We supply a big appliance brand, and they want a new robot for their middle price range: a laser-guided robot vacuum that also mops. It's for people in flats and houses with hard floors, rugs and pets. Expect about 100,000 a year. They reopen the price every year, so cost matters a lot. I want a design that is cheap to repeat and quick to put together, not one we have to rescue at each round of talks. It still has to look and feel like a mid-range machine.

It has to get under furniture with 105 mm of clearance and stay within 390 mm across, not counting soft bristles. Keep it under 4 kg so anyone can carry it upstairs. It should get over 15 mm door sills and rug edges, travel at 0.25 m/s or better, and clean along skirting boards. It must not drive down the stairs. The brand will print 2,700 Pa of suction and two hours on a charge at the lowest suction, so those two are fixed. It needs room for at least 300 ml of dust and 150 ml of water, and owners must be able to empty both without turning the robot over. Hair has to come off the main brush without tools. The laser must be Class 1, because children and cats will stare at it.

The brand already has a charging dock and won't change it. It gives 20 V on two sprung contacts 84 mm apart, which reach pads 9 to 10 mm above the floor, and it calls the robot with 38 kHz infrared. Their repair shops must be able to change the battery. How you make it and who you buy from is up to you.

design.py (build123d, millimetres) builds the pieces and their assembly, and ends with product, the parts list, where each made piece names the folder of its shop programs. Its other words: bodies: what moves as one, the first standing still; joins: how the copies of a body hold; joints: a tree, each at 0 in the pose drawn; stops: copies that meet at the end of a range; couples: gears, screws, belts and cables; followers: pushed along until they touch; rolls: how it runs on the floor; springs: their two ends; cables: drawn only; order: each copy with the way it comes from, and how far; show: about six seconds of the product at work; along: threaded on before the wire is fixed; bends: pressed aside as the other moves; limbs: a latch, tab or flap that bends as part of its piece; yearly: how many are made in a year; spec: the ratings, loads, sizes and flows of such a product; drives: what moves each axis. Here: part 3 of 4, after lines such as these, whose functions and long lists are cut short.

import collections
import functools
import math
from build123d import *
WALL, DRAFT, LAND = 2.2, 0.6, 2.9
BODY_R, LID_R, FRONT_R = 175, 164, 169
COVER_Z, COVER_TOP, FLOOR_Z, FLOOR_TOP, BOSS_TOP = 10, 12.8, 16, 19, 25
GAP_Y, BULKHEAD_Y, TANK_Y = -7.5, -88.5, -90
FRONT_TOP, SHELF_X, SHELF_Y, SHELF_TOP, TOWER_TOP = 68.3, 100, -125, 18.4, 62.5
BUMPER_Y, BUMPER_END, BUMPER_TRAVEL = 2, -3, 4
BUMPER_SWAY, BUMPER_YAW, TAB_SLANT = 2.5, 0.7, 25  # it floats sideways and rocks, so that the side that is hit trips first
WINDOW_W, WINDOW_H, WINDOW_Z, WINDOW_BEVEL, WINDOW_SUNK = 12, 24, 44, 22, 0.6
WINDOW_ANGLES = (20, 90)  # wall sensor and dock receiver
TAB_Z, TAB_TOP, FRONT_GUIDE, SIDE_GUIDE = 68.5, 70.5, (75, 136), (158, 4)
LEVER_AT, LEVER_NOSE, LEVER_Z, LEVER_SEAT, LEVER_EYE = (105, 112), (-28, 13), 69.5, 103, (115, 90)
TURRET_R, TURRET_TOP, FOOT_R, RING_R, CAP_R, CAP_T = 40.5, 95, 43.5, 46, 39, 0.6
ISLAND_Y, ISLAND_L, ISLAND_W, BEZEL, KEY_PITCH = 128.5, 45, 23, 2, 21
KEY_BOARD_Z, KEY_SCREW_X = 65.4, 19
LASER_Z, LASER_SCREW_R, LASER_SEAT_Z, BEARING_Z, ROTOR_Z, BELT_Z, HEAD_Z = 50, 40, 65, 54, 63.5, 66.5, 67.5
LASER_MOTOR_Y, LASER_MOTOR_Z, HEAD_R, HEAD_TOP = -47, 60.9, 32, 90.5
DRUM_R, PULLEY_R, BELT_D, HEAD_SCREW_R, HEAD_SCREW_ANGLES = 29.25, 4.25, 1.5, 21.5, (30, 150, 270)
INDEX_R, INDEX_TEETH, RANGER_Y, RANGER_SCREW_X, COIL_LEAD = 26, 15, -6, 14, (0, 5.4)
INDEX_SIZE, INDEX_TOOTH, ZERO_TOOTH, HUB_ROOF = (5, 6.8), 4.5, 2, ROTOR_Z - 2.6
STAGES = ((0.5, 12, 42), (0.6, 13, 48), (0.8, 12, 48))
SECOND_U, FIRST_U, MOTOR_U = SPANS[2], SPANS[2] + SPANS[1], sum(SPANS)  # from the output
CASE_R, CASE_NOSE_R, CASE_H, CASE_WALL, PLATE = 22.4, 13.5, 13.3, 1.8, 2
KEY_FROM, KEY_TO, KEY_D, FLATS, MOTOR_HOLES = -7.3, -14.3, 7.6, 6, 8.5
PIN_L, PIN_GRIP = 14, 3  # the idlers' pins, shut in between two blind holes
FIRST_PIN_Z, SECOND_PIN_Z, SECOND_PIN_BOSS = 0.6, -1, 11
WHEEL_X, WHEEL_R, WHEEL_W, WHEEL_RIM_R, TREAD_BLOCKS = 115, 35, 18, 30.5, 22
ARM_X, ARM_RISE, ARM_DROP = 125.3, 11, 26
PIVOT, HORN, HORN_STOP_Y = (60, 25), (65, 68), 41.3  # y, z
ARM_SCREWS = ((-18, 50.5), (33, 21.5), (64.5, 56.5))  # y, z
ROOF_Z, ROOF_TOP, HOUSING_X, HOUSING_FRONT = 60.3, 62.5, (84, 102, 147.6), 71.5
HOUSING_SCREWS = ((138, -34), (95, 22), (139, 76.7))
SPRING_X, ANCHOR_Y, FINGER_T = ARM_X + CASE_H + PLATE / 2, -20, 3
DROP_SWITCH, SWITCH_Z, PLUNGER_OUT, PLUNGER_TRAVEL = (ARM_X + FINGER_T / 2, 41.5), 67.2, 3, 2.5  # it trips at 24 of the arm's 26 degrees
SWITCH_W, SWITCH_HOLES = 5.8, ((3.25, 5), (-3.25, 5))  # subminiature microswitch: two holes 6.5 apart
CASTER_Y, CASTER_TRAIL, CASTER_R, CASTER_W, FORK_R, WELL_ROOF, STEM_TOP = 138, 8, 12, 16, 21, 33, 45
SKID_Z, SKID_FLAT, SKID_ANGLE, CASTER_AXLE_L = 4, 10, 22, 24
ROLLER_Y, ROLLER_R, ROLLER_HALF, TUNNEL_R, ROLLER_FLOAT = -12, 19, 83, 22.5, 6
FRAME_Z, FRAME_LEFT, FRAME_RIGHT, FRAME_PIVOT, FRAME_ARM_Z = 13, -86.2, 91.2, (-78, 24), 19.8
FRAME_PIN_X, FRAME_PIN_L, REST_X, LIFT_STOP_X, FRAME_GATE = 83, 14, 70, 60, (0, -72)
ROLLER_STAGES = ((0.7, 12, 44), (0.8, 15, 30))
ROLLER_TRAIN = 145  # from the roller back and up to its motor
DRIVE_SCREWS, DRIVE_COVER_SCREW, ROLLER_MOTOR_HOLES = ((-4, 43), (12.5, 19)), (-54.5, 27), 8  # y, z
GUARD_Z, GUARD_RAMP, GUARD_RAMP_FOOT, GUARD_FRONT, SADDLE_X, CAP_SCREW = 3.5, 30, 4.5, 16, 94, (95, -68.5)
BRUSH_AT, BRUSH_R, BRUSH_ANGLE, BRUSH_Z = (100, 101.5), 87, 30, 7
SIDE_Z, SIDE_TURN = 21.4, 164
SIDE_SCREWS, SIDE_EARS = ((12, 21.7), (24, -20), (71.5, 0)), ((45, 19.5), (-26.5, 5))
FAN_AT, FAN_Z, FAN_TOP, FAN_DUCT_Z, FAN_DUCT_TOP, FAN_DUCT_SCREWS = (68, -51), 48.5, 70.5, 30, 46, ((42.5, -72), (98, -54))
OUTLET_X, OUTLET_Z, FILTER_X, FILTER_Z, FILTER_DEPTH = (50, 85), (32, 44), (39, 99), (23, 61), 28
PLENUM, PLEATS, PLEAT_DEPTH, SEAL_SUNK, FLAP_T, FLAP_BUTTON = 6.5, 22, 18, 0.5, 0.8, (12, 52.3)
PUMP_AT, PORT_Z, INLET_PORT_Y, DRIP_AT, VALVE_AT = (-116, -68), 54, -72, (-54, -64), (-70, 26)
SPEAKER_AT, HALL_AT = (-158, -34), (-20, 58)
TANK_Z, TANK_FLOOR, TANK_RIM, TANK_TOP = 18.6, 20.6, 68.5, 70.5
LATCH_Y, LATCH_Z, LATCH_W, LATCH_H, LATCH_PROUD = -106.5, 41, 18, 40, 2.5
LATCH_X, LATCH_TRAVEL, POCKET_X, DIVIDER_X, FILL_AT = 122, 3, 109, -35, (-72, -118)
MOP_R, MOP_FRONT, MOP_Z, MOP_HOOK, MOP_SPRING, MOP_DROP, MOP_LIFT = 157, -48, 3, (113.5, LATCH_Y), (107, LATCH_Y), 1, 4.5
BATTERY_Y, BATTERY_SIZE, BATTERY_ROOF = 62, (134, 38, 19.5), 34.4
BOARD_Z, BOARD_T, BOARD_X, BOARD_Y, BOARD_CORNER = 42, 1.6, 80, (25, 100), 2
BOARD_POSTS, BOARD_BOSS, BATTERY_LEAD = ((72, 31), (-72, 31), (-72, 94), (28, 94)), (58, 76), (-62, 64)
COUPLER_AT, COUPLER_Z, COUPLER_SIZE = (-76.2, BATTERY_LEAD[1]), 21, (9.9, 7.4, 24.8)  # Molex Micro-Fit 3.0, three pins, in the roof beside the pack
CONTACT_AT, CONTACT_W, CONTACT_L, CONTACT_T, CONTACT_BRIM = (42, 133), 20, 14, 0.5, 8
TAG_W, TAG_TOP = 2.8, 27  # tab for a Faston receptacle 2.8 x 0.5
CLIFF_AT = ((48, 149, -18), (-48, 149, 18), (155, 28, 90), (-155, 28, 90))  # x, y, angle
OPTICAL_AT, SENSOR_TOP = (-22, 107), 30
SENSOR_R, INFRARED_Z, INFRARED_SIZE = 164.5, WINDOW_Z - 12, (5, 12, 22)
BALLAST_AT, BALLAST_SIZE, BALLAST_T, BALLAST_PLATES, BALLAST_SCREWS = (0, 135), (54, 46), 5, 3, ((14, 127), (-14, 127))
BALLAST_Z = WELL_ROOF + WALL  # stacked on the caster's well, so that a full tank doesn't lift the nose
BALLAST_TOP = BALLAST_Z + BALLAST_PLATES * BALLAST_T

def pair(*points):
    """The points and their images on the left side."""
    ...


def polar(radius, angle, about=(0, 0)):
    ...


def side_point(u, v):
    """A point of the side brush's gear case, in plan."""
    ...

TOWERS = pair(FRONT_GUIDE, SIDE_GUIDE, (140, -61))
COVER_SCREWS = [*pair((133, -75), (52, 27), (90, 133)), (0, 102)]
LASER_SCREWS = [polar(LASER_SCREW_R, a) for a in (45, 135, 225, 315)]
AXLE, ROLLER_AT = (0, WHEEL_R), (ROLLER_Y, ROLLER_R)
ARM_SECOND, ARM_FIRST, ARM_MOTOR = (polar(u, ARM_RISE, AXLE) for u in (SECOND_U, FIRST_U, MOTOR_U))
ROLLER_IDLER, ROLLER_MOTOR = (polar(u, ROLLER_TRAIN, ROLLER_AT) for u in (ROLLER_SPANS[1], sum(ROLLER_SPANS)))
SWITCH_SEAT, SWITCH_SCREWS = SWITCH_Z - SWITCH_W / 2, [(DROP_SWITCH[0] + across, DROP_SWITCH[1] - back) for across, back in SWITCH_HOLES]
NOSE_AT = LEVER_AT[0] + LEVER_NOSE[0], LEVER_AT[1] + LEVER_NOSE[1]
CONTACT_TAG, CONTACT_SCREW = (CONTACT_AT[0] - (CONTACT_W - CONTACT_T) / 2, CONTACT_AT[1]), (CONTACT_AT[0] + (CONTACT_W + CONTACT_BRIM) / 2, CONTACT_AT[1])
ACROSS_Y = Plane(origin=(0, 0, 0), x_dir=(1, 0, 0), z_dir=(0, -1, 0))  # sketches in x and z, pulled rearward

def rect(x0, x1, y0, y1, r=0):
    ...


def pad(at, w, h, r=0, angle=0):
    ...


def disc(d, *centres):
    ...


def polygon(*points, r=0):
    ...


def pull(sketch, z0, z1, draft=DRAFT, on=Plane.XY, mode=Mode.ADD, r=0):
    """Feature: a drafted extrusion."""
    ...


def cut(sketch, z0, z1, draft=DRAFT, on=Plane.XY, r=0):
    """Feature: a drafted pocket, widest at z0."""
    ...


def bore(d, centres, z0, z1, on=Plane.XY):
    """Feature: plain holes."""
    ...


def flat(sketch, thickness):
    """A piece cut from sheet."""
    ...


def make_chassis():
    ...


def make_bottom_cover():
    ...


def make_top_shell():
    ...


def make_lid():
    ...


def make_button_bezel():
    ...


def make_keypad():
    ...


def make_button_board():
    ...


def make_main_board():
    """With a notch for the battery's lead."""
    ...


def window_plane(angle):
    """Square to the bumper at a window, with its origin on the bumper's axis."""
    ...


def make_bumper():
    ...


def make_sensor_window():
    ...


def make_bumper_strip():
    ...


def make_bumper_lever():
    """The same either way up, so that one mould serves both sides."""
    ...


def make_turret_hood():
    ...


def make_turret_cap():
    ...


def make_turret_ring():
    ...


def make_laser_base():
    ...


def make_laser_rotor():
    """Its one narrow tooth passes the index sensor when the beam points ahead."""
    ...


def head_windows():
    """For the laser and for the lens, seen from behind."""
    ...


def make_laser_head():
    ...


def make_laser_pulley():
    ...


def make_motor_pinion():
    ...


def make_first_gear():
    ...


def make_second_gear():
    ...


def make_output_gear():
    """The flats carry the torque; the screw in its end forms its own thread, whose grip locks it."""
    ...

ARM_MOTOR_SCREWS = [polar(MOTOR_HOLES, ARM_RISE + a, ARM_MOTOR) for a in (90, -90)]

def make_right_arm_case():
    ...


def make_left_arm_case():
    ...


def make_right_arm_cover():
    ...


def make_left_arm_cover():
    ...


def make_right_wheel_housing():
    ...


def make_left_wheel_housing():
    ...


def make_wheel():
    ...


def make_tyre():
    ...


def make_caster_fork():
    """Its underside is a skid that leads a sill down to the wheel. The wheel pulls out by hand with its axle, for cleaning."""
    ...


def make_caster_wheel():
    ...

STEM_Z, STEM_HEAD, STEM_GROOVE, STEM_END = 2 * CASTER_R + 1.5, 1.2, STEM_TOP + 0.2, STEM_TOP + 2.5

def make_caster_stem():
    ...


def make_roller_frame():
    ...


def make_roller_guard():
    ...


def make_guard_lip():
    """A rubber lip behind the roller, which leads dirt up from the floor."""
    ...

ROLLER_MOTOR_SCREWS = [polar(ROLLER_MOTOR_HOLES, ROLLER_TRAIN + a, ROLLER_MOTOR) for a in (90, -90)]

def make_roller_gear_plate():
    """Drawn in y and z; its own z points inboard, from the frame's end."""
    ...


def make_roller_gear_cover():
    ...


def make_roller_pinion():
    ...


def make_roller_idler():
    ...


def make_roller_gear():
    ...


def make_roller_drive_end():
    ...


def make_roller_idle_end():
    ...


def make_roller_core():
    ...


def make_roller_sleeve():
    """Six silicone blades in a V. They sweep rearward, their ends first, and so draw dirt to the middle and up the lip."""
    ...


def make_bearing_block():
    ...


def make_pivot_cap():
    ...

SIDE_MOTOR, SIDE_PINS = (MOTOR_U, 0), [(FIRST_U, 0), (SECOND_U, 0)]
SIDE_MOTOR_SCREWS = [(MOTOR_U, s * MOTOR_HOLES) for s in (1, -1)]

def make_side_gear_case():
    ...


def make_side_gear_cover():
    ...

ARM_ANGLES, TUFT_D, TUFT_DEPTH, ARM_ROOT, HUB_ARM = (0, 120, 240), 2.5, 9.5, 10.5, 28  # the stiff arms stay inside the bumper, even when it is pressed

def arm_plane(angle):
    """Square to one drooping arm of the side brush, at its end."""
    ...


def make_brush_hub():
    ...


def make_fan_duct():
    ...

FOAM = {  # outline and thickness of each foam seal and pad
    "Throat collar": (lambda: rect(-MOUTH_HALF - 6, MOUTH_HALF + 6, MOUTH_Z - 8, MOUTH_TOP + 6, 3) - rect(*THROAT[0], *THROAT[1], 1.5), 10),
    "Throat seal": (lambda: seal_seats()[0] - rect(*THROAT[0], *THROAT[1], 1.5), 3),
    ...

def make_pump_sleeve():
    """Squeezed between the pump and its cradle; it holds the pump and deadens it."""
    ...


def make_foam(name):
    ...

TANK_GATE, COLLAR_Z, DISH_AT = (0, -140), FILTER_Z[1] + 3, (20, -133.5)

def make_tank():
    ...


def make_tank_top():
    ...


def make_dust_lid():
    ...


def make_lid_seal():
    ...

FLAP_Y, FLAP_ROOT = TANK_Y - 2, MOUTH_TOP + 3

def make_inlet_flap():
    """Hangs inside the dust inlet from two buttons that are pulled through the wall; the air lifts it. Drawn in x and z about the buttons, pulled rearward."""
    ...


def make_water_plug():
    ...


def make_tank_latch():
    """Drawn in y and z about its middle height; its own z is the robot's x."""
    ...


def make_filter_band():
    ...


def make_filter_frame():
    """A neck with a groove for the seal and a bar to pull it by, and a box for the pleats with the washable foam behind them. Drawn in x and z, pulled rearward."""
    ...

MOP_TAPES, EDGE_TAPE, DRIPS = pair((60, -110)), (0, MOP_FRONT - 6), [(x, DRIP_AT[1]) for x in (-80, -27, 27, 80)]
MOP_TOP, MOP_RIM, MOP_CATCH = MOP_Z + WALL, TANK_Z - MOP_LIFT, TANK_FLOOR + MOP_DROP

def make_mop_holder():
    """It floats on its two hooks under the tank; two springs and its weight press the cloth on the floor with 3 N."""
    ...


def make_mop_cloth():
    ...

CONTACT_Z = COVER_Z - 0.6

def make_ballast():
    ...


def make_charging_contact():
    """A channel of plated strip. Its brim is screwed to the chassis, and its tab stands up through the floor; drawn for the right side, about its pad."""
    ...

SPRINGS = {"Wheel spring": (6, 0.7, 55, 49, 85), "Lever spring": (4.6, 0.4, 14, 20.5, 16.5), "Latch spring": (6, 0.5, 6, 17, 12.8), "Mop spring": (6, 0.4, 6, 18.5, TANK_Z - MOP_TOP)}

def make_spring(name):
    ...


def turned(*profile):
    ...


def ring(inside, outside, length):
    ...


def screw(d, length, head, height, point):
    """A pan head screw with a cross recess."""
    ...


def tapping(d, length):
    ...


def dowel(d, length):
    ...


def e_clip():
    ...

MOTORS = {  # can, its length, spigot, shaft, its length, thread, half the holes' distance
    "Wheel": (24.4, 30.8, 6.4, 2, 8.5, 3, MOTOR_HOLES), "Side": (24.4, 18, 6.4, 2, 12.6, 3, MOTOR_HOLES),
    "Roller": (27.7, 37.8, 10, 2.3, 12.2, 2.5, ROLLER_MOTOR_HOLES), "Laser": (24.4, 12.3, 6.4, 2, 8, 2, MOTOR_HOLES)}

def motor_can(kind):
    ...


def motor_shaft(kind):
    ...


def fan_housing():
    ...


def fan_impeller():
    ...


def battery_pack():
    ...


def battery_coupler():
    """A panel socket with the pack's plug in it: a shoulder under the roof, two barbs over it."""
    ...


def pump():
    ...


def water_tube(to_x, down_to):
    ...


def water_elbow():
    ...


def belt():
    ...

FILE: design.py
def ranging_module():
    with BuildPart() as module:
        pull(rect(-19, 19, RANGER_Y - 6, RANGER_Y + 10, 2), ROTOR_Z + PLATE, HEAD_TOP - 3, 0)
        pull(head_windows(), 0, -24, 0, ACROSS_Y)
        bore(2, pair((RANGER_SCREW_X, RANGER_Y)), ROTOR_Z + PLATE, ROTOR_Z + 7)
        bore(3, [(0, 0)], ROTOR_Z + PLATE, ROTOR_Z + 3)  # window of its data diode
    return module.part


def slotted_sensor(length, width, height, slot, depth):
    with BuildPart() as sensor:
        pull(pad((0, 0), length, width), 0, height, 0)
        cut(pad((0, 0), length, slot), height, height - depth, 0)
    return sensor.part


def floor_sensor(eyes):
    with BuildPart() as sensor:
        pull(pad((0, 0), 16.7, 6.7, 2), COVER_Z + 3.5, FLOOR_TOP, 0)
        pull(pad((0, 0), 20, 9, 2), FLOOR_TOP, SENSOR_TOP, 0)
        bore(4.6, eyes, COVER_Z + 3.5, COVER_Z + 5)
    return sensor.part


def infrared_sensor():
    with BuildPart() as sensor:
        pull(pad((0, 0), *INFRARED_SIZE[:2], 1), 0, INFRARED_SIZE[2], 0)
        bore(5, [(0, 7), (0, 17)], 1.5, 3, Plane.YZ)
    return sensor.part


def drop_switch():
    with BuildPart() as switch:
        pull(pad((0, 0), SWITCH_W, 12.8), 0, 6.5, 0)
        bore(2.1, SWITCH_HOLES, -SWITCH_W, SWITCH_W, Plane.YZ)
        pull(Sketch() + [pad((0, y), 0.9, 0.5) for y in (-5, 0, 5)], 6.5, 9, 0)
        bore(2.1, [(0, 0)], 0, 5)
    return switch.part


def faston():
    with BuildPart() as receptacle:
        pull(pad((0, 0), 2, 3.8), TAG_TOP - 6.5, TAG_TOP + 1, 0)
        pull(disc(2.6), TAG_TOP + 1, TAG_TOP + 7, 0)
        cut(pad((0, 0), CONTACT_T - 0.04, TAG_W - 0.04), TAG_TOP - 6.5, TAG_TOP + 0.2, 0)
    return receptacle.part


def bristle_tuft():
    mouth = arm_plane(0)
    with BuildPart() as tuft:
        pull(disc(TUFT_D + 0.08), 0.5 - TUFT_DEPTH, 1.5, 0, mouth)
        for angle, spread in ((90, 0), (18, 3.4), (-54, 1.7), (234, -1.7), (162, -3.4)):
            root = mouth.from_local_coords((*polar(0.8, angle), 1))
            path = Edge.make_tangent_arc(root, mouth.z_dir, Vector(BRUSH_R, spread, 0.48))
            add(Solid.sweep(Plane(root, z_dir=mouth.z_dir).location * disc(0.8).face(), path))
    return tuft.part


def pleated_filter():
    x0, x1 = FILTER_X[0] + 1.9, FILTER_X[1] - 1.9
    zigzag = [(x0 + (x1 - x0) * k / (2 * PLEATS), (PLEAT_DEPTH - 4) * (k % 2)) for k in range(2 * PLEATS + 1)]
    return flat(polygon(*zigzag, *[(x, y + 4) for x, y in zigzag[::-1]]), FILTER_Z[1] - FILTER_Z[0] - 3.8)


PLUGS = {"PH": (2, 3.9, 4.5, 8), "XH": (2.5, 4.9, 5.75, 9.8), "VH": (3.96, 3.9, 8.5, 16.5), "GH": (1.25, 4.5, 4.1, 4.3), "ZH": (1.5, 3, 3.5, 5.6)}  # pitch, length over the end pins, width, mated height
SOCKETS = {  # on the main board: series, pins, place, angle; sockets of one series and pin count have one pin-out, so that no lead fits where it would do harm
    "Battery": ("VH", 3, (-48, 64), 90), "Charge": ("XH", 3, (-44, 96), 0), "Right wheel": ("PH", 6, (76, 47), 90), "Left wheel": ("PH", 6, (-76, 47), 90),
    "Right drop": ("ZH", 2, (76, 75), 90), "Left drop": ("ZH", 2, (-76, 75), 90), "Right cliff": ("PH", 3, (76, 84.5), 90), "Left cliff": ("PH", 3, (-76, 84.5), 90),
    "Right front": ("PH", 3, (14, 96), 0), "Left front": ("PH", 3, (-58, 96), 0), "Wall": ("PH", 3, (68, 96), 0), "Dock": ("PH", 3, (-30, 96), 0),
    "Optical": ("ZH", 4, (-14, 96), 0),
    "Side brush": ("XH", 2, (42, 96), 0), "Fan": ("PH", 4, (58, 29), 0), "Tank": ("PH", 3, (-50, 44), 0), "Roller": ("XH", 2, (-61, 29), 0),
    "Pump": ("PH", 2, (-51, 29), 0), "Laser motor": ("PH", 2, (-42, 29), 0), "Speaker": ("ZH", 3, (-41, 44), 0), "Laser": ("PH", 7, (-1, 52), 0), "Top": ("PH", 8, (0, 84), 0)}
TOP_SOCKETS = {"Button": ("GH", 8, (0, 96), 0), "Right bumper": ("GH", 3, (19, 110), 90), "Left bumper": ("GH", 3, (-19, 110), 270)}  # on the button board


def plug_piece(socket):
    """The name of the bought connector at a socket."""
    if socket in ("Battery", "Charge", "Roller", "Side brush", "Laser", "Optical", "Speaker", "Top", "Button"):
        return f"{socket} plug"
    if socket in TOP_SOCKETS:
        return "Bumper plug"
    series, pins = SOCKETS[socket][:2]
    return "Drop plug" if series == "ZH" else {2: "Two", 3: "Three", 4: "Four", 6: "Six"}[pins] + " pin plug"


def connector(series, pins):
    """A keyed socket with its plug in it."""
    pitch, ends, width, height = PLUGS[series]
    length = (pins - 1) * pitch + ends
    with BuildPart() as part:
        pull(pad((0, 0), length, width), 0, height * 0.75, 0)
        pull(pad((0, 0), length - 1.2, width - 1) + pad((0, width / 2 - 0.5), length / 3, 1), height * 0.75, height, 0)
    return part.part


# ================================================================ Places


def on_arm(side, at, z=0, turn=0, flip=False):
    """On a wheel arm, z outboard of its inner face."""
    return Plane(origin=(side * (ARM_X + z), *at), x_dir=(0, *polar(1, turn)), z_dir=(-side if flip else side, 0, 0)).location


def on_side(at=(0, 0), z=0, turn=0, flip=False):
    """On the side brush's gear case."""
    return Pos(*side_point(*at), SIDE_Z + z) * Rot(0, 0, SIDE_TURN + turn) * Rot(180 * flip, 0, 0)


def on_drive(at, z=0, turn=0, flip=False):
    """On the roller's gear plate, z outboard of the frame's end."""
    return Plane(origin=(FRAME_LEFT - z, *at), x_dir=(0, *polar(1, turn)), z_dir=(1 if flip else -1, 0, 0)).location


def along_x(x, at, way=1):
    return Plane(origin=(x, *at), x_dir=(0, way, 0), z_dir=(way, 0, 0)).location


def along_y(y, at=(0, 0), way=-1):
    return Plane(origin=(at[0], y, at[1]), x_dir=(-way, 0, 0), z_dir=(0, way, 0)).location


def from_below(at, z):
    return Pos(*at, z) * Rot(180, 0, 0)


def in_mesh(turn, way, stages):
    """The angles at which the gears of a straight train stand, from its output to its motor."""
    turns = [turn]
    for _, pinion, wheel in stages[::-1]:
        turns.append(way + 180 + 180 / pinion - (turns[-1] - way) * wheel / pinion)
    return turns


SIDES = (1, -1)
ARM_TURNS, SIDE_TURNS, ROLLER_TURNS = in_mesh(0, ARM_RISE, STAGES), in_mesh(BRUSH_ANGLE - SIDE_TURN, 0, STAGES), in_mesh(0, ROLLER_TRAIN, ROLLER_STAGES)
BOARD_TOP, KEY_BOARD_TOP = BOARD_Z + BOARD_T, KEY_BOARD_Z + BOARD_T
SENSOR_PLACES = [Pos(*polar(SENSOR_R, a), INFRARED_Z) * Rot(0, 0, a) for a in WINDOW_ANGLES]
NOSE_X, CASTER_AXLE = NOSE_AT[0], (CASTER_Y - CASTER_TRAIL, CASTER_R)

if __name__ == "__main__":
    screw_29, screw_29_short = tapping(2.9, 9.5), tapping(2.9, 8)
    screw_22, screw_22_short, screw_20 = tapping(2.2, 9.5), tapping(2.2, 6.5), tapping(2, 10)
    screw_m3, screw_m25, screw_m2 = screw(3, 5, 5.6, 2.4, 0.36), screw(2.5, 5, 5, 2.1, 0.3), screw(2, 5, 4, 1.6, 0.24)
    pinion, first_gear, second_gear, output_gear = make_motor_pinion(), make_first_gear(), make_second_gear(), make_output_gear()
    trains = [[on_arm(s, at, 0, turn) for at, turn in zip((AXLE, ARM_SECOND, ARM_FIRST, ARM_MOTOR), ARM_TURNS)] for s in SIDES]
    trains.append([on_side((u, 0), 0, turn) for u, turn in zip((0, SECOND_U, FIRST_U, MOTOR_U), SIDE_TURNS)])
    wheel, tyre, lever, latch, window, cap, contact = make_wheel(), make_tyre(), make_bumper_lever(), make_tank_latch(), make_sensor_window(), make_pivot_cap(), make_charging_contact()
    wheel_motor, wheel_shaft, tuft, cliff, infrared, switch = motor_can("Wheel"), motor_shaft("Wheel"), bristle_tuft(), floor_sensor(pair((4, 0))), infrared_sensor(), drop_switch()
    wheel_spring, lever_spring, latch_spring, mop_spring = (make_spring(name) for name in SPRINGS)
    bumper_sensor, tape, plunger, washer = slotted_sensor(6, 8, 8, 3, 5), flat(pad((0, 0), 69.6, 24.6, 2), 1), flat(disc(2), 5), ring(2.7, 6, 0.5)
    main_bush, end_bush, gear_pin, pivot_pin, frame_pin = ring(8, 11, 8), ring(6, 9, 4), dowel(2, PIN_L), dowel(4, 65), dowel(4, FRAME_PIN_L)
    receptacle, ballast = faston(), make_ballast()
    brush, roller, roller_left = Pos(*BRUSH_AT) * Rot(0, 0, BRUSH_ANGLE), along_x(0, ROLLER_AT), along_x(0, ROLLER_AT, -1)
    side_motor, laser_motor = on_side(SIDE_MOTOR, CASE_H + PLATE, 0, True), Pos(0, LASER_MOTOR_Y, LASER_MOTOR_Z) * Rot(0, 0, 90)
    plugs = {name: Pos(*at, z) * Rot(0, 0, angle) * connector(series, pins) for table, z in ((SOCKETS, BOARD_TOP), (TOP_SOCKETS, KEY_BOARD_TOP)) for name, (series, pins, at, angle) in table.items()}

    assembly = Compound(children=[
        Location() * make_chassis(),  # Chassis-1
        Location() * make_bottom_cover(),  # Bottom cover-1
        Location() * make_top_shell(),  # Top shell-1
        Location() * make_lid(),  # Lid-1
        Location() * make_button_bezel(),  # Button bezel-1
        Location() * make_keypad(),  # Keypad-1
        Pos(0, 0, KEY_BOARD_Z) * make_button_board(),  # Button board-1
        *[from_below(at, KEY_BOARD_Z) * screw_22_short for at in pair((KEY_SCREW_X, ISLAND_Y))],  # Button board screw
        *[from_below(at, TOWER_TOP - WALL) * screw_29 for at in TOWERS],  # Shell screw
        *[from_below(at, FLOOR_Z - 2) * screw_29 for at in COVER_SCREWS],  # Cover screw
        Location() * make_bumper(),  # Bumper-1
        Location() * make_bumper_strip(),  # Bumper strip-1
        *[window_plane(a).offset(BODY_R - WINDOW_SUNK).location * window for a in WINDOW_ANGLES],  # Sensor window
        *[Pos(*at, LEVER_Z) * Rot(0, 180 * k, 0) * lever for k, at in enumerate(pair(LEVER_AT))],  # Bumper lever
        *[along_y(LEVER_SEAT, (s * NOSE_X, LEVER_Z), 1) * lever_spring for s in SIDES],  # Lever spring
        *[from_below(at, LEVER_Z - 2.9) * washer for at in pair(LEVER_AT)],  # Lever washer
        *[from_below(at, LEVER_Z - 3.4) * screw_22_short for at in pair(LEVER_AT)],  # Lever screw
        *[Plane(origin=(s * (LEVER_EYE[0] + 4), LEVER_EYE[1], LEVER_Z), x_dir=(0, 0, 1), z_dir=(-s, 0, 0)).location * bumper_sensor for s in SIDES],  # Bumper sensor
        Location() * make_turret_hood(),  # Turret hood-1
        Pos(0, 0, TURRET_TOP - CAP_T) * make_turret_cap(),  # Turret cap-1
        Location() * make_turret_ring(),  # Turret ring-1
        Location() * make_laser_base(),  # Laser base-1
        Location() * make_laser_rotor(),  # Laser rotor-1
        Location() * make_laser_head(),  # Laser head-1
        Location() * ranging_module(),  # Ranging module-1
        Pos(0, 0, BEARING_Z) * ring(20, 23.8, 7),  # Laser bearing inner-1
        Pos(0, 0, BEARING_Z) * ring(24, 32, 7),  # Laser bearing outer-1
        Pos(0, 0, BEARING_Z + 1) * ring(8, 12, 6),  # Sending coil-1
        Pos(0, 0, BEARING_Z + 1) * ring(13, 16, 6),  # Receiving coil-1
        Pos(0, 0, HUB_ROOF) * turned((0, -1), (1.9, -1), (1.9, 0), (1.5, 0), (1.5, 2.6), (0.7, 3.6), (0, 3.6)),  # Data receiver-1
        Pos(0, INDEX_R, LASER_Z + PLATE) * slotted_sensor(*INDEX_SIZE, 9.3, 2.4, 3.3),  # Index sensor-1
        laser_motor * motor_can("Laser"),  # Laser motor-1
        laser_motor * motor_shaft("Laser"),  # Laser motor shaft-1

        Pos(0, LASER_MOTOR_Y, BELT_Z) * make_laser_pulley(),  # Laser pulley-1
        Pos(0, 0, BELT_Z) * belt(),  # Laser belt-1
        *[Pos(*at, LASER_MOTOR_Z + 1.8) * screw_m2 for at in pair((MOTOR_HOLES, LASER_MOTOR_Y))],  # Laser motor screw
        *[from_below(at, ROTOR_Z) * screw_m2 for at in pair((RANGER_SCREW_X, RANGER_Y))],  # Ranging screw
        *[from_below(polar(HEAD_SCREW_R, a), ROTOR_Z) * screw_22 for a in HEAD_SCREW_ANGLES],  # Head screw
        *[from_below(at, LASER_SEAT_Z) * screw_22 for at in LASER_SCREWS],  # Turret screw
        Location() * make_right_wheel_housing(),  # Right wheel housing-1
        Location() * make_left_wheel_housing(),  # Left wheel housing-1
        along_x(ARM_X, (0, 0)) * make_right_arm_case(),  # Right arm case-1
        along_x(-ARM_X, (0, 0)) * make_left_arm_case(),  # Left arm case-1
        along_x(ARM_X, (0, 0)) * make_right_arm_cover(),  # Right arm cover-1
        along_x(-ARM_X, (0, 0)) * make_left_arm_cover(),  # Left arm cover-1
        *[train[0] * output_gear for train in trains],  # Output gear
        *[train[1] * second_gear for train in trains],  # Second gear
        *[train[2] * first_gear for train in trains],  # First gear
        *[train[3] * pinion for train in trains],  # Motor pinion
        *[train[0] * Pos(0, 0, -5.7) * main_bush for train in trains],  # Main bush
        *[train[0] * Pos(0, 0, 13) * end_bush for train in trains],  # End bush
        *[place * Pos(0, 0, z) * gear_pin for train in trains for place, z in zip(train[1:3], (SECOND_PIN_Z, FIRST_PIN_Z))],  # Gear pin
        *[on_arm(s, ARM_MOTOR, 0, ARM_RISE) * wheel_motor for s in SIDES],  # Wheel motor
        *[on_arm(s, ARM_MOTOR) * wheel_shaft for s in SIDES],  # Wheel motor shaft
        *[on_arm(s, at, PLATE) * screw_m3 for s in SIDES for at in ARM_MOTOR_SCREWS],  # Wheel motor screw
        *[on_arm(s, at, CASE_H + PLATE) * screw_22 for s in SIDES for at in ARM_SCREWS],  # Arm screw
        *[on_arm(s, AXLE) * wheel for s in SIDES],  # Wheel
        *[on_arm(s, AXLE) * tyre for s in SIDES],  # Tyre
        *[on_arm(s, AXLE, KEY_TO - PLATE, 0, True) * screw_29 for s in SIDES],  # Wheel screw
        *[along_x(s * (HOUSING_X[0] - 0.2), PIVOT, s) * pivot_pin for s in SIDES],  # Pivot pin
        *[along_y(ANCHOR_Y, (s * SPRING_X, HORN[1]), 1) * wheel_spring for s in SIDES],  # Wheel spring
        *[along_y(y, (x, SWITCH_Z)) * Rot(0, 0, 90) * switch for x, y in pair(DROP_SWITCH)],  # Drop switch
        *[along_y(y + PLUNGER_OUT, (x, SWITCH_Z)) * plunger for x, y in pair(DROP_SWITCH)],  # Drop switch plunger
        *[Pos(s * x, y, SWITCH_SEAT + SWITCH_W) * screw_20 for s in SIDES for x, y in SWITCH_SCREWS],  # Switch screw
        *[Pos(s * x, y, BOSS_TOP + WALL) * screw_29 for s in SIDES for x, y in HOUSING_SCREWS],  # Housing screw
        Pos(0, CASTER_Y) * make_caster_fork(),  # Caster fork-1
        along_x(0, CASTER_AXLE) * make_caster_wheel(),  # Caster wheel-1
        along_x(-CASTER_AXLE_L / 2, CASTER_AXLE) * dowel(3, CASTER_AXLE_L),  # Caster axle-1
        Pos(0, CASTER_Y) * make_caster_stem(),  # Caster stem-1
        Pos(0, CASTER_Y, STEM_GROOVE) * e_clip(),  # Caster clip-1
        Location() * make_roller_frame(),  # Roller frame-1
        Location() * make_roller_guard(),  # Roller guard-1
        along_x(0, (ROLLER_Y, 0)) * make_guard_lip(),  # Guard lip-1
        along_x(FRAME_LEFT, (0, 0)) * make_roller_gear_plate(),  # Roller gear plate-1
        along_x(FRAME_LEFT, (0, 0)) * make_roller_gear_cover(),  # Roller gear cover-1
        on_drive(ROLLER_AT, 0, ROLLER_TURNS[0]) * make_roller_gear(),  # Roller gear-1
        on_drive(ROLLER_IDLER, 0, ROLLER_TURNS[1]) * make_roller_idler(),  # Roller idler-1
        on_drive(ROLLER_MOTOR, 0, ROLLER_TURNS[2]) * make_roller_pinion(),  # Roller pinion-1
        on_drive(ROLLER_AT, -2) * ring(12, 15, 4),  # Roller bush-1
        on_drive(ROLLER_AT, 3.8) * dowel(3, 10),  # Roller gear pin-1
        on_drive(ROLLER_IDLER) * dowel(3, 14),  # Idler pin-1
        on_drive(ROLLER_MOTOR, 0, ROLLER_TRAIN) * motor_can("Roller"),  # Roller motor-1
        on_drive(ROLLER_MOTOR) * motor_shaft("Roller"),  # Roller motor shaft-1
        *[on_drive(at, PLATE) * screw_m25 for at in ROLLER_MOTOR_SCREWS],  # Roller motor screw
        *[on_drive(at, 2 * PLATE) * screw_22 for at in (*DRIVE_SCREWS, DRIVE_COVER_SCREW)],  # Drive screw
        *[along_x(s * FRAME_PIN_X, FRAME_PIVOT, s) * frame_pin for s in SIDES],  # Frame pin
        *[Pos(*at, FRAME_PIVOT[1] + 2.2) * cap for at in pair(CAP_SCREW)],  # Pivot cap
        *[Pos(*at, FRAME_PIVOT[1] + 2.2 + WALL) * screw_29 for at in pair(CAP_SCREW)],  # Cap screw
        roller * make_roller_core(),  # Roller core-1
        roller * make_roller_sleeve(),  # Roller sleeve-1
        roller_left * make_roller_drive_end(),  # Roller drive end-1
        roller * make_roller_idle_end(),  # Roller idle end-1
        roller * make_bearing_block(),  # Bearing block-1
        along_x(ROLLER_HALF + 1, ROLLER_AT) * ring(5, 6.9, 5),  # Roller bearing inner-1
        along_x(ROLLER_HALF + 1, ROLLER_AT) * ring(7.1, 11, 5),  # Roller bearing outer-1
        on_side() * make_side_gear_case(),  # Side gear case-1
        on_side() * make_side_gear_cover(),  # Side gear cover-1
        side_motor * motor_can("Side"),  # Side motor-1
        side_motor * motor_shaft("Side"),  # Side motor shaft-1
        *[on_side(at, CASE_H, 0, True) * screw_m3 for at in SIDE_MOTOR_SCREWS],  # Side motor screw
        *[on_side(at, CASE_H + PLATE) * screw_22 for at in SIDE_SCREWS],  # Side cover screw
        *[on_side(at, 5.6 + WALL) * screw_29 for at in SIDE_EARS],  # Side drive screw
        brush * make_brush_hub(),  # Brush hub-1
        *[brush * Rot(0, 0, a) * tuft for a in ARM_ANGLES],  # Bristle tuft
        from_below(BRUSH_AT, SIDE_Z + KEY_TO - PLATE) * screw_29,  # Brush screw-1
        Location() * make_fan_duct(),  # Fan duct-1
        *[Pos(*at, FAN_DUCT_Z + PLATE) * screw_29 for at in FAN_DUCT_SCREWS],  # Duct screw
        Pos(*FAN_AT, FAN_DUCT_TOP) * make_foam("Fan seat"),  # Fan seat-1
        Pos(*FAN_AT, FAN_Z) * fan_housing(),  # Fan-1
        Pos(*FAN_AT, FAN_Z) * fan_impeller(),  # Fan impeller-1
        Pos(*FAN_AT, FAN_TOP) * make_foam("Fan pad"),  # Fan pad-1
        along_y(BULKHEAD_Y + 4) * make_foam("Duct seal"),  # Duct seal-1
        along_y(BULKHEAD_Y + 12.2) * make_foam("Throat collar"),  # Throat collar-1
        along_y(BULKHEAD_Y + SEAL_SUNK) * make_foam("Throat seal"),  # Throat seal-1
        along_y(BULKHEAD_Y + SEAL_SUNK) * make_foam("Filter seal"),  # Filter seal-1
        along_x(150.8, (0, 0)) * make_foam("Exhaust foam"),  # Exhaust foam-1
        Pos(*PUMP_AT) * pump(),  # Pump-1
        Pos(*PUMP_AT, FLOOR_TOP) * make_pump_sleeve(),  # Pump sleeve-1
        Pos(VALVE_AT[0], 0, VALVE_AT[1]) * water_elbow(),  # Water elbow-1
        Pos(0, INLET_PORT_Y) * water_tube(VALVE_AT[0], VALVE_AT[1] + 4),  # Suction tube-1
        Pos(0, DRIP_AT[1]) * water_tube(DRIP_AT[0], 25),  # Delivery tube-1
        Pos(*DRIP_AT) * turned((0.7, COVER_Z), (1.5, COVER_Z), (2.45, COVER_Z + 2), (2.45, FLOOR_TOP), (4, FLOOR_TOP), (4, 24), (1.15, 24), (1.15, 32), (0.7, 32)),  # Drip valve-1
        Location() * make_tank(),  # Tank-1
        Location() * make_tank_top(),  # Tank top-1
        Location() * make_dust_lid(),  # Dust lid-1
        Location() * make_lid_seal(),  # Lid seal-1
        along_y(FLAP_Y, (0, FLAP_BUTTON[1])) * Rot(-DRAFT, 0, 0) * make_inlet_flap(),  # Inlet flap-1
        Pos(*FILL_AT, TANK_TOP) * make_water_plug(),  # Water plug-1
        along_y(TANK_Y, VALVE_AT) * turned((1.7, -0.8), (5.4, -0.8), (5.4, 0), (4.4, 0), (4.4, 4.5), (3.4, 5.5), (1.7, 5.5)),  # Tank valve-1
        along_y(TANK_Y, HALL_AT) * flat(disc(6), 3),  # Tank magnet-1
        *[Plane(origin=(0, 0, LATCH_Z), x_dir=(0, 1, 0), z_dir=(s, 0, 0)).location * latch for s in SIDES],  # Tank latch
        *[along_x(s * (POCKET_X + 0.2), (LATCH_Y, LATCH_Z), s) * latch_spring for s in SIDES],  # Latch spring
        along_y(TANK_Y) * make_filter_frame(),  # Filter frame-1
        along_y(TANK_Y) * make_filter_band(),  # Filter band-1
        along_y(TANK_Y - PLENUM - PLEAT_DEPTH) * make_foam("Prefilter"),  # Prefilter-1
        Pos(0, TANK_Y - PLENUM - PLEAT_DEPTH, FILTER_Z[0] + 1.9) * pleated_filter(),  # Fine filter-1
        Location() * make_mop_holder(),  # Mop holder-1
        Location() * make_mop_cloth(),  # Mop cloth-1
        *[Pos(*at, MOP_Z) * tape for at in MOP_TAPES],  # Mop tape
        Pos(*EDGE_TAPE, MOP_Z) * flat(pad((0, 0), 269.6, 9.6, 2), 1),  # Edge tape-1
        *[Pos(*at, MOP_TOP) * mop_spring for at in pair(MOP_SPRING)],  # Mop spring
        Pos(0, BATTERY_Y, COVER_TOP) * battery_pack(),  # Battery-1
        Pos(0, BATTERY_Y, COVER_TOP + BATTERY_SIZE[2]) * make_foam("Battery pad"),  # Battery pad-1
        Pos(*COUPLER_AT) * battery_coupler(),  # Battery coupler-1
        *[Pos(*at, CONTACT_Z) * Rot(0, 0, 180 * k) * contact for k, at in enumerate(pair(CONTACT_AT))],  # Charging contact
        *[from_below(at, FLOOR_Z - CONTACT_T) * screw_22_short for at in pair(CONTACT_SCREW)],  # Contact screw
        *[Pos(*at) * receptacle for at in pair(CONTACT_TAG)],  # Contact terminal
        *[Pos(0, 0, BALLAST_Z + k * BALLAST_T) * ballast for k in range(BALLAST_PLATES)],  # Ballast
        *[Pos(*at, BALLAST_TOP) * ring(3.2, 9, 0.8) for at in BALLAST_SCREWS],  # Ballast washer
        *[Pos(*at, BALLAST_TOP + 0.8) * screw_29 for at in BALLAST_SCREWS],  # Ballast screw
        *[Pos(x, y) * Rot(0, 0, angle) * cliff for x, y, angle in CLIFF_AT],  # Cliff sensor
        Pos(*OPTICAL_AT) * floor_sensor([(0, 0)]),  # Optical sensor-1
        SENSOR_PLACES[0] * infrared,  # Wall sensor-1
        SENSOR_PLACES[1] * infrared,  # Dock receiver-1
        along_y(BULKHEAD_Y + 0.3, HALL_AT, 1) * turned((0, 0), (2.95, 0), (2.95, 2.2), (4.5, 2.2), (4.5, 5), (0, 5)),  # Tank sensor-1
        along_x(SPEAKER_AT[0] + 3.1, (SPEAKER_AT[1], FLOOR_TOP + 14), -1) * turned((0, 0), (14, 0), (14, 6.2), (12, 6.2), (5, 4.2), (0, 5)),  # Speaker-1
        Pos(0, 0, BOARD_Z) * make_main_board(),  # Main board-1
        *[Pos(*at, BOARD_TOP) * screw_29_short for at in (*BOARD_POSTS, BOARD_BOSS)],  # Board screw
        plugs["Battery"],  # Battery plug-1
        plugs["Charge"],  # Charge plug-1
        plugs["Roller"],  # Roller plug-1
        plugs["Side brush"],  # Side brush plug-1
        plugs["Laser"],  # Laser plug-1
        plugs["Optical"],  # Optical plug-1
        plugs["Speaker"],  # Speaker plug-1
        plugs["Top"],  # Top plug-1
        plugs["Button"],  # Button plug-1
        *[plugs[name] for name, row in SOCKETS.items() if row[:2] == ("ZH", 2)],  # Drop plug
        *[plugs[name] for name, row in SOCKETS.items() if row[:2] == ("PH", 2)],  # Two pin plug
        *[plugs[name] for name, row in SOCKETS.items() if row[:2] == ("PH", 3)],  # Three pin plug
        *[plugs[name] for name, row in SOCKETS.items() if row[:2] == ("PH", 4)],  # Four pin plug
        *[plugs[name] for name, row in SOCKETS.items() if row[:2] == ("PH", 6)],  # Six pin plug
        *[plugs[name] for name, row in TOP_SOCKETS.items() if row[1] == 3],  # Bumper plug
    ])


# ================================================================ The product

BLACK, GREY, TEAL, WHITE, FOAM_GREY = "#1c1c1e plastic", "#3a3b3e plastic", "#1f9bb5 plastic", "#e8e4d8 plastic", "#2a2a2a plastic"
MADE = {
    ("ABS", BLACK): ["Chassis", "Bottom cover", "Top shell", "Bumper", "Tank", "Tank top", "Mop holder"],
    ("ABS", GREY): ["Right wheel housing", "Left wheel housing", "Right arm case", "Left arm case", "Right arm cover", "Left arm cover", "Wheel", "Roller frame", "Roller gear plate", "Side gear case",
                    "Side gear cover", "Fan duct", "Laser base", "Laser rotor", "Filter frame", "Roller core", "Roller drive end", "Roller idle end", "Pivot cap", "Bearing block"],
    ("ABS", TEAL): ["Tank latch", "Roller guard"], ("ABS", "#15718f plastic"): ["Laser head"], ("ABS", "chrome"): ["Button bezel", "Turret ring"],
    ("PC-ABS", "#c9cdd4 paint"): ["Turret hood"], ("PC", "#08090c paint"): ["Lid"], ("PC", "#0a0508 plastic"): ["Sensor window"], ("PC", "clear"): ["Dust lid"],
    ("acetal (POM)", WHITE): ["Motor pinion", "Second gear", "Roller pinion", "Roller gear", "Bumper lever", "Laser pulley", "Caster wheel"],
    ("PA6", WHITE): ["First gear", "Output gear", "Roller idler"], ("PA6", GREY): ["Caster fork", "Roller gear cover"], ("PP", BLACK): ["Brush hub"],
    ("TPE", "#232323 plastic"): ["Tyre"], ("rubber", "black rubber"): ["Bumper strip", "Guard lip"],
    ("silicone", "#3c4350 plastic"): ["Keypad", "Lid seal", "Filter band", "Inlet flap"], ("silicone", TEAL): ["Roller sleeve", "Water plug"],
    ("foam", FOAM_GREY): [*FOAM, "Pump sleeve"], ("fabric", "#8d949c plastic"): ["Mop cloth"], ("FR4", "green plastic"): ["Main board", "Button board"],
    ("aluminium 5052-H32", "aluminium"): ["Turret cap"], ("brass C260", "nickel"): ["Charging contact"], ("mild steel S235", "zinc steel"): ["Ballast"],
    ("cold-heading steel C10C", "zinc steel"): ["Caster stem"], ("spring steel", "steel"): ["Wheel spring", "Lever spring"], ("stainless steel 304", "stainless steel"): ["Latch spring", "Mop spring"]}
STANDARD = {
    "TAPPING 2.9x9.5": ["Shell screw", "Cover screw", "Wheel screw", "Housing screw", "Cap screw", "Side drive screw", "Brush screw", "Duct screw", "Ballast screw"],
    "TAPPING 2.9x8": ["Board screw"], "TAPPING 2x10": ["Switch screw"], "TAPPING 2.2x6.5": ["Button board screw", "Lever screw", "Contact screw"],
    "TAPPING 2.2x9.5": ["Head screw", "Turret screw", "Arm screw", "Drive screw", "Side cover screw"],
    "ISO7045 M3x5": ["Wheel motor screw", "Side motor screw"], "ISO7045 M2.5x5": ["Roller motor screw"], "ISO7045 M2x5": ["Laser motor screw", "Ranging screw"],
    "ISO7089 M2.5": ["Lever washer"], "DIN6799 3.2": ["Caster clip"], "MAGNET 6x3": ["Tank magnet"],
    "ISO2338 2x14": ["Gear pin"], "ISO2338 4x65": ["Pivot pin"], "ISO2338 4x14": ["Frame pin"], "ISO2338 3x10": ["Roller gear pin"], "ISO2338 3x14": ["Idler pin"], "ISO2338 3x24": ["Caster axle"],
    "BEARING 6804": ["Laser bearing inner", "Laser bearing outer"], "BEARING 685": ["Roller bearing inner", "Roller bearing outer"]}


def unit(name, finish, material, grams, **more):
    return {"bought": name, "finish": finish, "material": material, "grams": grams, **more}


def tapped(d, pitch, places, z0, z1):
    return [{"male": False, "d": d, "pitch": pitch, "from": [*at, z0], "to": [*at, z1]} for at in places]


def motor(kind, name, pitch, grams):
    thread, holes = MOTORS[kind][5:]
    name += ", knurled shaft"
    return {f"{kind} motor": unit(name, "zinc steel", "steel", grams - 0.6, threads=tapped(thread, pitch, [(0, holes), (0, -holes)], 0, -4)), f"{kind} motor shaft": unit(name, "steel", "steel", 0.6)}


FAN, SWITCH = "brushless fan motor with centrifugal blower, 14.4 V 22 W, 20000 rpm, 2700 Pa, with PWM input and speed output", "microswitch 30 V 0.1 A with long pin plunger, switching after 0.5 of 2.5 mm"
BOUGHT = {
    **motor("Wheel", "DC motor 370, 14.4 V 5 W, 4400 rpm, with 8-pole Hall encoder", 0.5, 58), **motor("Side", "DC motor 320, 14.4 V 2 W, 8800 rpm", 0.5, 30),
    **motor("Roller", "DC motor 385, 14.4 V 12 W, 8800 rpm", 0.45, 80), **motor("Laser", "DC motor 300, 5 V 0.3 W, 2000 rpm", 0.4, 21),
    "Fan": unit(FAN, BLACK, "PBT-GF30", 110), "Fan impeller": unit(FAN, WHITE, "PBT-GF30", 30),
    "Drop switch": unit(SWITCH, BLACK, "PBT", 0.6), "Drop switch plunger": unit(SWITCH, "red plastic", "acetal", 0.05),
    "Battery": unit("lithium-ion battery pack 4S1P, 14.4 V 3500 mAh, with protection board and thermistor", "#1c5fc4 plastic", "PVC", 215),
    "Battery coupler": unit("Molex Micro-Fit 3.0 3-pin panel connector, socket and plug, 7 A", BLACK, "PA6", 2), "Contact terminal": unit("Faston receptacle 2.8 x 0.5, crimped", "nickel", "brass", 0.3),
    "Pump": unit("diaphragm water pump 5 V 0.6 W", WHITE, "ABS", 24), "Water elbow": unit("barbed bulkhead elbow for 2 mm tube", WHITE, "ABS", 0.8),
    "Drip valve": unit("sprung check valve for 2 mm tube, opening at 30 mbar", WHITE, "ABS", 0.7), "Tank valve": unit("self-sealing slit valve grommet 8 mm", TEAL, "silicone", 0.4),
    "Suction tube": unit("silicone tube 2 x 4, 55 long", "#dfe6e6 plastic", "silicone", 0.6, tube=4), "Delivery tube": unit("silicone tube 2 x 4, 76 long", "#dfe6e6 plastic", "silicone", 0.8, tube=4),
    "Ranging module": unit("laser triangulation ranging module 5 V 1 W, class 1, with rectifier and infrared data diode", BLACK, "PC", 28, threads=tapped(2, 0.4, pair((RANGER_SCREW_X, RANGER_Y)), ROTOR_Z + PLATE, ROTOR_Z + 7)),
    "Sending coil": unit("wireless power coil 12 x 6, 5 V", "copper", "copper", 2), "Receiving coil": unit("wireless power coil 16 x 6", "copper", "copper", 3),
    "Data receiver": unit("infrared phototransistor 3 mm, 3.3 V", "#18060a plastic", "PC", 0.1),
    "Laser belt": unit("round drive belt 65 x 1.5", "black rubber", "rubber", 0.5), "Index sensor": unit("slotted optical sensor 3.3 V, 2.4 gap", BLACK, "PC", 0.5),
    "Bumper sensor": unit("slotted optical sensor 3.3 V, 3 gap", BLACK, "PC", 0.6), "Cliff sensor": unit("infrared reflective cliff sensor 3.3 V", "#18060a plastic", "PC", 3),
    "Optical sensor": unit("optical motion sensor module 3.3 V, I2C", "#18060a plastic", "PC", 3),
    "Wall sensor": unit("infrared distance sensor 3.3 V", "#18060a plastic", "PC", 3), "Dock receiver": unit("infrared receiver module 38 kHz 3.3 V", "#18060a plastic", "PC", 3),
    "Tank sensor": unit("Hall switch 3.3 V in a 6 mm plug", BLACK, "PA6", 0.5), "Speaker": unit("loudspeaker 28 mm, 8 ohm 1 W", BLACK, "ABS", 9),
    "Main bush": unit("sintered bronze bush ISO 2795 8x11x8", "bronze", "sintered bronze", 2.4), "End bush": unit("sintered bronze bush ISO 2795 6x9x4", "bronze", "sintered bronze", 1),
    "Roller bush": unit("sintered bronze bush 12x15x4", "bronze", "sintered bronze", 1.7), "Bristle tuft": unit("nylon bristle tuft 2.5 x 68", "#8a8c8e plastic", "PA6", 0.2, flexible=True),
    "Fine filter": unit("pleated HEPA filter paper 56 x 34 x 18, 22 pleats", "white plastic", "paper", 4), "Ballast washer": unit("large washer ISO 7093 M3, 3.2 x 9 x 0.8", "zinc steel", "steel", 0.35),
    "Mop tape": unit("hook-and-loop tape 25 x 70, self-adhesive", BLACK, "fabric", 0.8), "Edge tape": unit("hook-and-loop tape 10 x 270, self-adhesive", BLACK, "fabric", 1.2),
    **{plug_piece(name): unit(f"JST {series} {pins}-pin connector, socket and plug", WHITE, "PA6", 0.6) for name, (series, pins, _, _) in {**SOCKETS, **TOP_SOCKETS}.items()}}
PIECES = {
    **{name: {"folder": name.lower().replace(" ", "_"), "material": material, "finish": finish} for (material, finish), names in MADE.items() for name in names},
    **{name: {"bought": size} for size, names in STANDARD.items() for name in names}, **BOUGHT}


def copies(name, *numbers):
    return [f"{name}-{n}" for n in numbers]


def every(name, count):
    return copies(name, *range(1, count + 1))


def ones(*names):
    return [f"{name}-1" for name in names]


def hinge(name, on, at, axis, **more):
    return {"name": name, "type": "hinge", "on": on, "moves": name, "at": list(at), "axis": axis, **more}


def slide(name, on, at, axis, travel, **more):
    return {"name": name, "type": "slide", "on": on, "moves": name, "at": list(at), "axis": axis, "range": [0, travel], **more}


def joined(how, base, *others):
    return [[other, base, how] for other in others]


def put(what, way=None, travel=30):
    step = {"put": [what] if isinstance(what, str) else what}
    return {**step, "from": way, "travel": travel} if way else step


def group(name, *steps):
    return {"group": name, "steps": list(steps)}


RIGHT, LEFT, FRONT, REAR, UP, DOWN = [1, 0, 0], [-1, 0, 0], [0, 1, 0], [0, -1, 0], [0, 0, 1], [0, 0, -1]
HANDS = (("right", 1, 1), ("left", -1, 2))  # name, side, number of its copies
BODIES, JOINS, JOINTS, STOPS, COUPLES, FOLLOWERS, PULLS = {"chassis": ["Chassis-1"]}, [], [], [], [], [], []


def gear_train(name, output, n, on, case, cover, shaft, centres, axis):
    """The three stages from a motor to a wheel or to the side brush."""
    gears = [(output, f"Output gear-{n}"), (f"{name} second gear", f"Second gear-{n}"), (f"{name} first gear", f"First gear-{n}"), (f"{name} rotor", f"Motor pinion-{n}")]
    for (body, gear), at in zip(gears, centres):
        BODIES[body] = [gear]
        JOINTS.append(hinge(body, on, at, axis))
    for (driver, wheel), (follower, pinion), (_, few, many) in zip(gears, gears[1:], STAGES[::-1]):
        COUPLES.append({"follows": follower, "drive": driver, "ratio": -many / few, "between": [pinion, wheel]})
    BODIES[f"{name} rotor"].append(shaft)
    JOINS.extend([*joined("press", case, f"Main bush-{n}", *copies("Gear pin", 2 * n - 1, 2 * n)), [f"End bush-{n}", cover, "press"], [f"Motor pinion-{n}", shaft, "press"]])


for hand, side, n in HANDS:
    arm, case, cover, housing = f"{hand} arm", *ones(*(f"{hand.title()} {piece}" for piece in ("arm case", "arm cover", "wheel housing")))
    BODIES[arm] = [case, cover, *(f"{name}-{n}" for name in ("Main bush", "End bush", "Wheel motor", "Pivot pin")), *copies("Gear pin", 2 * n - 1, 2 * n),
                   *copies("Wheel motor screw", 2 * n - 1, 2 * n), *copies("Arm screw", 3 * n - 2, 3 * n - 1, 3 * n)]
    JOINTS.append(hinge(arm, "chassis", (side * WHEEL_X, *PIVOT), RIGHT, range=[0, ARM_DROP], lifted=True))
    gear_train(hand, f"{hand} wheel", n, arm, case, cover, f"Wheel motor shaft-{n}", [(side * ARM_X, *at) for at in (AXLE, ARM_SECOND, ARM_FIRST, ARM_MOTOR)], RIGHT)
    BODIES[f"{hand} wheel"] += [f"Wheel-{n}", f"Tyre-{n}", f"Wheel screw-{n}"]
    BODIES.update({f"{hand} drop switch": [f"Drop switch plunger-{n}"], f"{hand} lever": [f"Bumper lever-{n}"], f"{hand} latch": [f"Tank latch-{n}"]})
    JOINS += [[f"Pivot pin-{n}", case, "press"], [f"Tyre-{n}", f"Wheel-{n}", "overmould"], [f"Bumper sensor-{n}", "Top shell-1", "glue"]]
    JOINTS += [slide(f"{hand} drop switch", "chassis", (side * DROP_SWITCH[0], DROP_SWITCH[1], SWITCH_Z), REAR, PLUNGER_TRAVEL),
               hinge(f"{hand} lever", "chassis", (side * LEVER_AT[0], LEVER_AT[1], LEVER_Z), [0, 0, side], range=[-1, 9])]
    STOPS += [{"joint": arm, "at": 0, "between": [case, housing]}, {"joint": arm, "at": ARM_DROP, "between": [cover, housing]},
              {"joint": f"{hand} lever", "at": -1, "between": [f"Bumper lever-{n}", "Top shell-1"]},
              {"joint": f"{hand} latch", "at": 0, "between": [f"Tank latch-{n}", "Tank-1"]}, {"joint": f"{hand} latch", "at": LATCH_TRAVEL, "between": [f"Tank latch-{n}", "Tank top-1"]}]
    FOLLOWERS += [{"joint": f"{hand} drop switch", "between": [f"Drop switch plunger-{n}", case], "toward": -1}, {"joint": f"{hand} lever", "between": [f"Bumper lever-{n}", "Bumper-1"], "toward": -1}]
    PULLS += [{"copy": f"Wheel spring-{n}", "from": ["chassis", [side * SPRING_X, ANCHOR_Y, HORN[1]]], "to": [arm, [side * SPRING_X, ANCHOR_Y + SPRINGS["Wheel spring"][4], HORN[1]]]},
              {"copy": f"Lever spring-{n}", "from": ["chassis", [side * NOSE_X, LEVER_SEAT, LEVER_Z]], "to": [f"{hand} lever", [side * NOSE_X, LEVER_SEAT + SPRINGS["Lever spring"][4], LEVER_Z]]},
              {"copy": f"Latch spring-{n}", "from": ["tank", [side * (POCKET_X + 0.2), LATCH_Y, LATCH_Z]], "to": [f"{hand} latch", [side * LATCH_X, LATCH_Y, LATCH_Z]]},
              {"copy": f"Mop spring-{n}", "from": ["mop", [side * MOP_SPRING[0], MOP_SPRING[1], MOP_TOP]], "to": ["tank", [side * MOP_SPRING[0], MOP_SPRING[1], TANK_Z]]}]

gear_train("side", "side brush", 3, "chassis", "Side gear case-1", "Side gear cover-1", "Side motor shaft-1", [(*side_point(u, 0), SIDE_Z) for u in (0, SECOND_U, FIRST_U, MOTOR_U)], UP)
BODIES["side brush"] += [*ones("Brush hub", "Brush screw"), *every("Bristle tuft", 3)]
BODIES.update({
    "bumper": [*ones("Bumper", "Bumper strip"), *every("Sensor window", 2)],
    "laser head": [*ones("Laser rotor", "Laser head", "Ranging module", "Laser bearing inner", "Receiving coil"), *every("Ranging screw", 2), *every("Head screw", 3)],
    "laser pulley": ones("Laser pulley", "Laser motor shaft"), "fan": ["Fan impeller-1"],
    "caster": ones("Caster fork", "Caster axle", "Caster stem", "Caster clip"), "caster wheel": ["Caster wheel-1"],
    "roller frame": [*ones("Roller frame", "Roller guard", "Guard lip", "Roller gear plate", "Roller gear cover", "Roller bush", "Idler pin", "Roller motor", "Bearing block", "Roller bearing outer"),
                     *every("Roller motor screw", 2), *every("Drive screw", 3), *every("Frame pin", 2)],
    # The roller's square end slips out of its gear's socket for cleaning; the two turn as one body
    "roller": ones("Roller core", "Roller sleeve", "Roller drive end", "Roller idle end", "Roller bearing inner", "Roller gear", "Roller gear pin"),
    "roller idler": ["Roller idler-1"], "roller rotor": ones("Roller pinion", "Roller motor shaft"),
    "tank": [*ones("Tank", "Tank top", "Water plug", "Tank valve", "Tank magnet", "Filter frame", "Filter band", "Prefilter", "Fine filter", "Inlet flap"), *every("Latch spring", 2)],
    "mop": [*ones("Mop holder", "Mop cloth", "Edge tape"), *every("Mop tape", 2), *every("Mop spring", 2)],
    "dust lid": ones("Dust lid", "Lid seal")})
PLUG_COPIES = [copy for name, count in collections.Counter(map(plug_piece, SOCKETS)).items() for copy in every(name, count)]
TOP_PLUG_COPIES = ["Button plug-1", *every("Bumper plug", 2)]
JOINS += [
    *joined("glue", "Top shell-1", *ones("Lid", "Button bezel", "Turret ring")), ["Turret cap-1", "Turret hood-1", "glue"],
    ["Bumper strip-1", "Bumper-1", "glue"], *joined("glue", "Bumper-1", *every("Sensor window", 2)),
    ["Laser bearing outer-1", "Laser base-1", "glue"], *joined("glue", "Laser base-1", *ones("Index sensor", "Sending coil", "Data receiver")),
    ["Laser bearing inner-1", "Laser rotor-1", "glue"], ["Receiving coil-1", "Laser rotor-1", "glue"], ["Laser pulley-1", "Laser motor shaft-1", "press"],
    ["Caster stem-1", "Caster fork-1", "press"], ["Caster axle-1", "Caster fork-1", "snap"], ["Caster clip-1", "Caster stem-1", "snap"],
    ["Roller guard-1", "Roller frame-1", "snap"], ["Guard lip-1", "Roller guard-1", "glue"], ["Frame pin-1", "Roller frame-1", "press"],
    *joined("press", "Roller gear plate-1", "Roller bush-1", "Idler pin-1", "Frame pin-2"), ["Idler pin-1", "Roller gear cover-1", "press"],
    ["Roller pinion-1", "Roller motor shaft-1", "press"], ["Roller gear pin-1", "Roller gear-1", "press"],
    *joined("glue", "Roller core-1", *ones("Roller drive end", "Roller idle end")), ["Roller sleeve-1", "Roller core-1", "press"],
    ["Roller bearing inner-1", "Roller idle end-1", "press"], ["Roller bearing outer-1", "Bearing block-1", "press"],
    *joined("press", "Brush hub-1", *every("Bristle tuft", 3)),  # each tuft is driven in with a wire anchor that bites into its hole
    *joined("glue", "Fan duct-1", *ones("Fan seat", "Duct seal")), ["Fan pad-1", "Fan-1", "glue"],
    *joined("glue", "Chassis-1", *ones("Throat collar", "Throat seal", "Filter seal", "Exhaust foam", "Battery pad", "Speaker", "Drip valve", "Tank sensor", "Water elbow")),
    *([f"Contact terminal-{n}", f"Charging contact-{n}", "press"] for n in (1, 2)),
    *joined("snap", "Chassis-1", *ones("Optical sensor", "Battery coupler"), *every("Cliff sensor", 4)), *joined("press", "Pump sleeve-1", *ones("Pump", "Chassis")),
    *joined("press", "Suction tube-1", *ones("Pump", "Water elbow")), *joined("press", "Delivery tube-1", *ones("Pump", "Drip valve")),
    ["Tank top-1", "Tank-1", "weld"], ["Water plug-1", "Tank top-1", "press"], *joined("press", "Tank-1", *ones("Tank valve", "Filter band")), ["Tank magnet-1", "Tank-1", "glue"],
    ["Lid seal-1", "Dust lid-1", "press"], ["Filter band-1", "Filter frame-1", "press"], ["Inlet flap-1", "Tank-1", "press"],
    ["Fine filter-1", "Filter frame-1", "glue"], ["Prefilter-1", "Filter frame-1", "press"], *joined("glue", "Mop holder-1", "Edge tape-1", *every("Mop tape", 2)),
    *joined("glue", "Mop cloth-1", "Edge tape-1", *every("Mop tape", 2)),  # the cloth clings to the tape's hooks and peels off for washing
    # Socket and plug are drawn as one: the socket is soldered, and the plug goes in with its lead when the module is fitted
    *joined("solder", "Main board-1", *PLUG_COPIES), *joined("solder", "Button board-1", *TOP_PLUG_COPIES)]

JOINTS += [
    {"name": "bumper", "type": "turn-slide", "on": "chassis", "moves": "bumper", "at": [0, SIDE_GUIDE[1], TAB_Z], "axis": REAR, "about": UP,
     "range": {"slide": [0, BUMPER_TRAVEL], "turn": [-BUMPER_YAW, BUMPER_YAW]}, "after": {"bumper.slide": BUMPER_TRAVEL / 2}},
    hinge("laser head", "chassis", (0, 0, BEARING_Z), UP), hinge("laser pulley", "chassis", (0, LASER_MOTOR_Y, BELT_Z), UP), hinge("fan", "chassis", (*FAN_AT, FAN_Z), UP),
    hinge("caster", "chassis", (0, CASTER_Y, WELL_ROOF), UP), hinge("caster wheel", "caster", (0, *CASTER_AXLE), RIGHT),
    hinge("roller frame", "chassis", (0, *FRAME_PIVOT), RIGHT, range=[0, ROLLER_FLOAT]),
    *(hinge(name, "roller frame", (FRAME_LEFT, *at), RIGHT) for name, at in (("roller", ROLLER_AT), ("roller idler", ROLLER_IDLER), ("roller rotor", ROLLER_MOTOR))),
    slide("tank", "chassis", (0, TANK_Y, TANK_Z), REAR, 90, comes_out=True, after={"right latch": LATCH_TRAVEL, "left latch": LATCH_TRAVEL}),
    *(slide(f"{hand} latch", "tank", (side * LATCH_X, LATCH_Y, LATCH_Z), [-side, 0, 0], LATCH_TRAVEL) for hand, side, _ in HANDS),
    {**slide("mop", "tank", (0, MOP_HOOK[1], TANK_Z), UP, MOP_LIFT, lifted=True), "range": [-MOP_DROP, MOP_LIFT]},
    slide("dust lid", "tank", (*DISH_AT, TANK_TOP), UP, 15, comes_out=True, after={"right latch": LATCH_TRAVEL, "left latch": LATCH_TRAVEL, "tank": 90}, holds_by=["Lid seal-1", "Tank top-1"])]
STOPS += [
    *({"joint": "bumper.slide", "at": at, "between": ["Bumper-1", "Top shell-1"]} for at in (0, BUMPER_TRAVEL)),
    *({"joint": "mop", "at": at, "between": ["Mop holder-1", "Tank-1"]} for at in (-MOP_DROP, MOP_LIFT)),
    {"joint": "roller frame", "at": 0, "between": ["Roller frame-1", "Chassis-1"]}, {"joint": "roller frame", "at": ROLLER_FLOAT, "between": ["Roller frame-1", "Top shell-1"]},
    {"joint": "tank", "at": 0, "between": ["Tank-1", "Chassis-1"]}, {"joint": "dust lid", "at": 0, "between": ["Dust lid-1", "Tank top-1"]}]
COUPLES += [
    {"follows": "roller idler", "drive": "roller", "ratio": -ROLLER_STAGES[1][2] / ROLLER_STAGES[1][1], "between": ["Roller idler-1", "Roller gear-1"]},
    {"follows": "roller rotor", "drive": "roller idler", "ratio": -ROLLER_STAGES[0][2] / ROLLER_STAGES[0][1], "between": ["Roller pinion-1", "Roller idler-1"]},
    {"follows": "laser pulley", "drive": "laser head", "between": ["Laser pulley-1", "Laser rotor-1"], "belt": "Laser belt-1"}]


# ---- Order of assembly


def gearing(n, way):
    """Bush, pins and gears go into their case from its open side."""
    return [put([f"Main bush-{n}", *copies("Gear pin", 2 * n - 1, 2 * n)], way), put([f"First gear-{n}", f"Output gear-{n}"], way, 35), put(f"Second gear-{n}", way)]
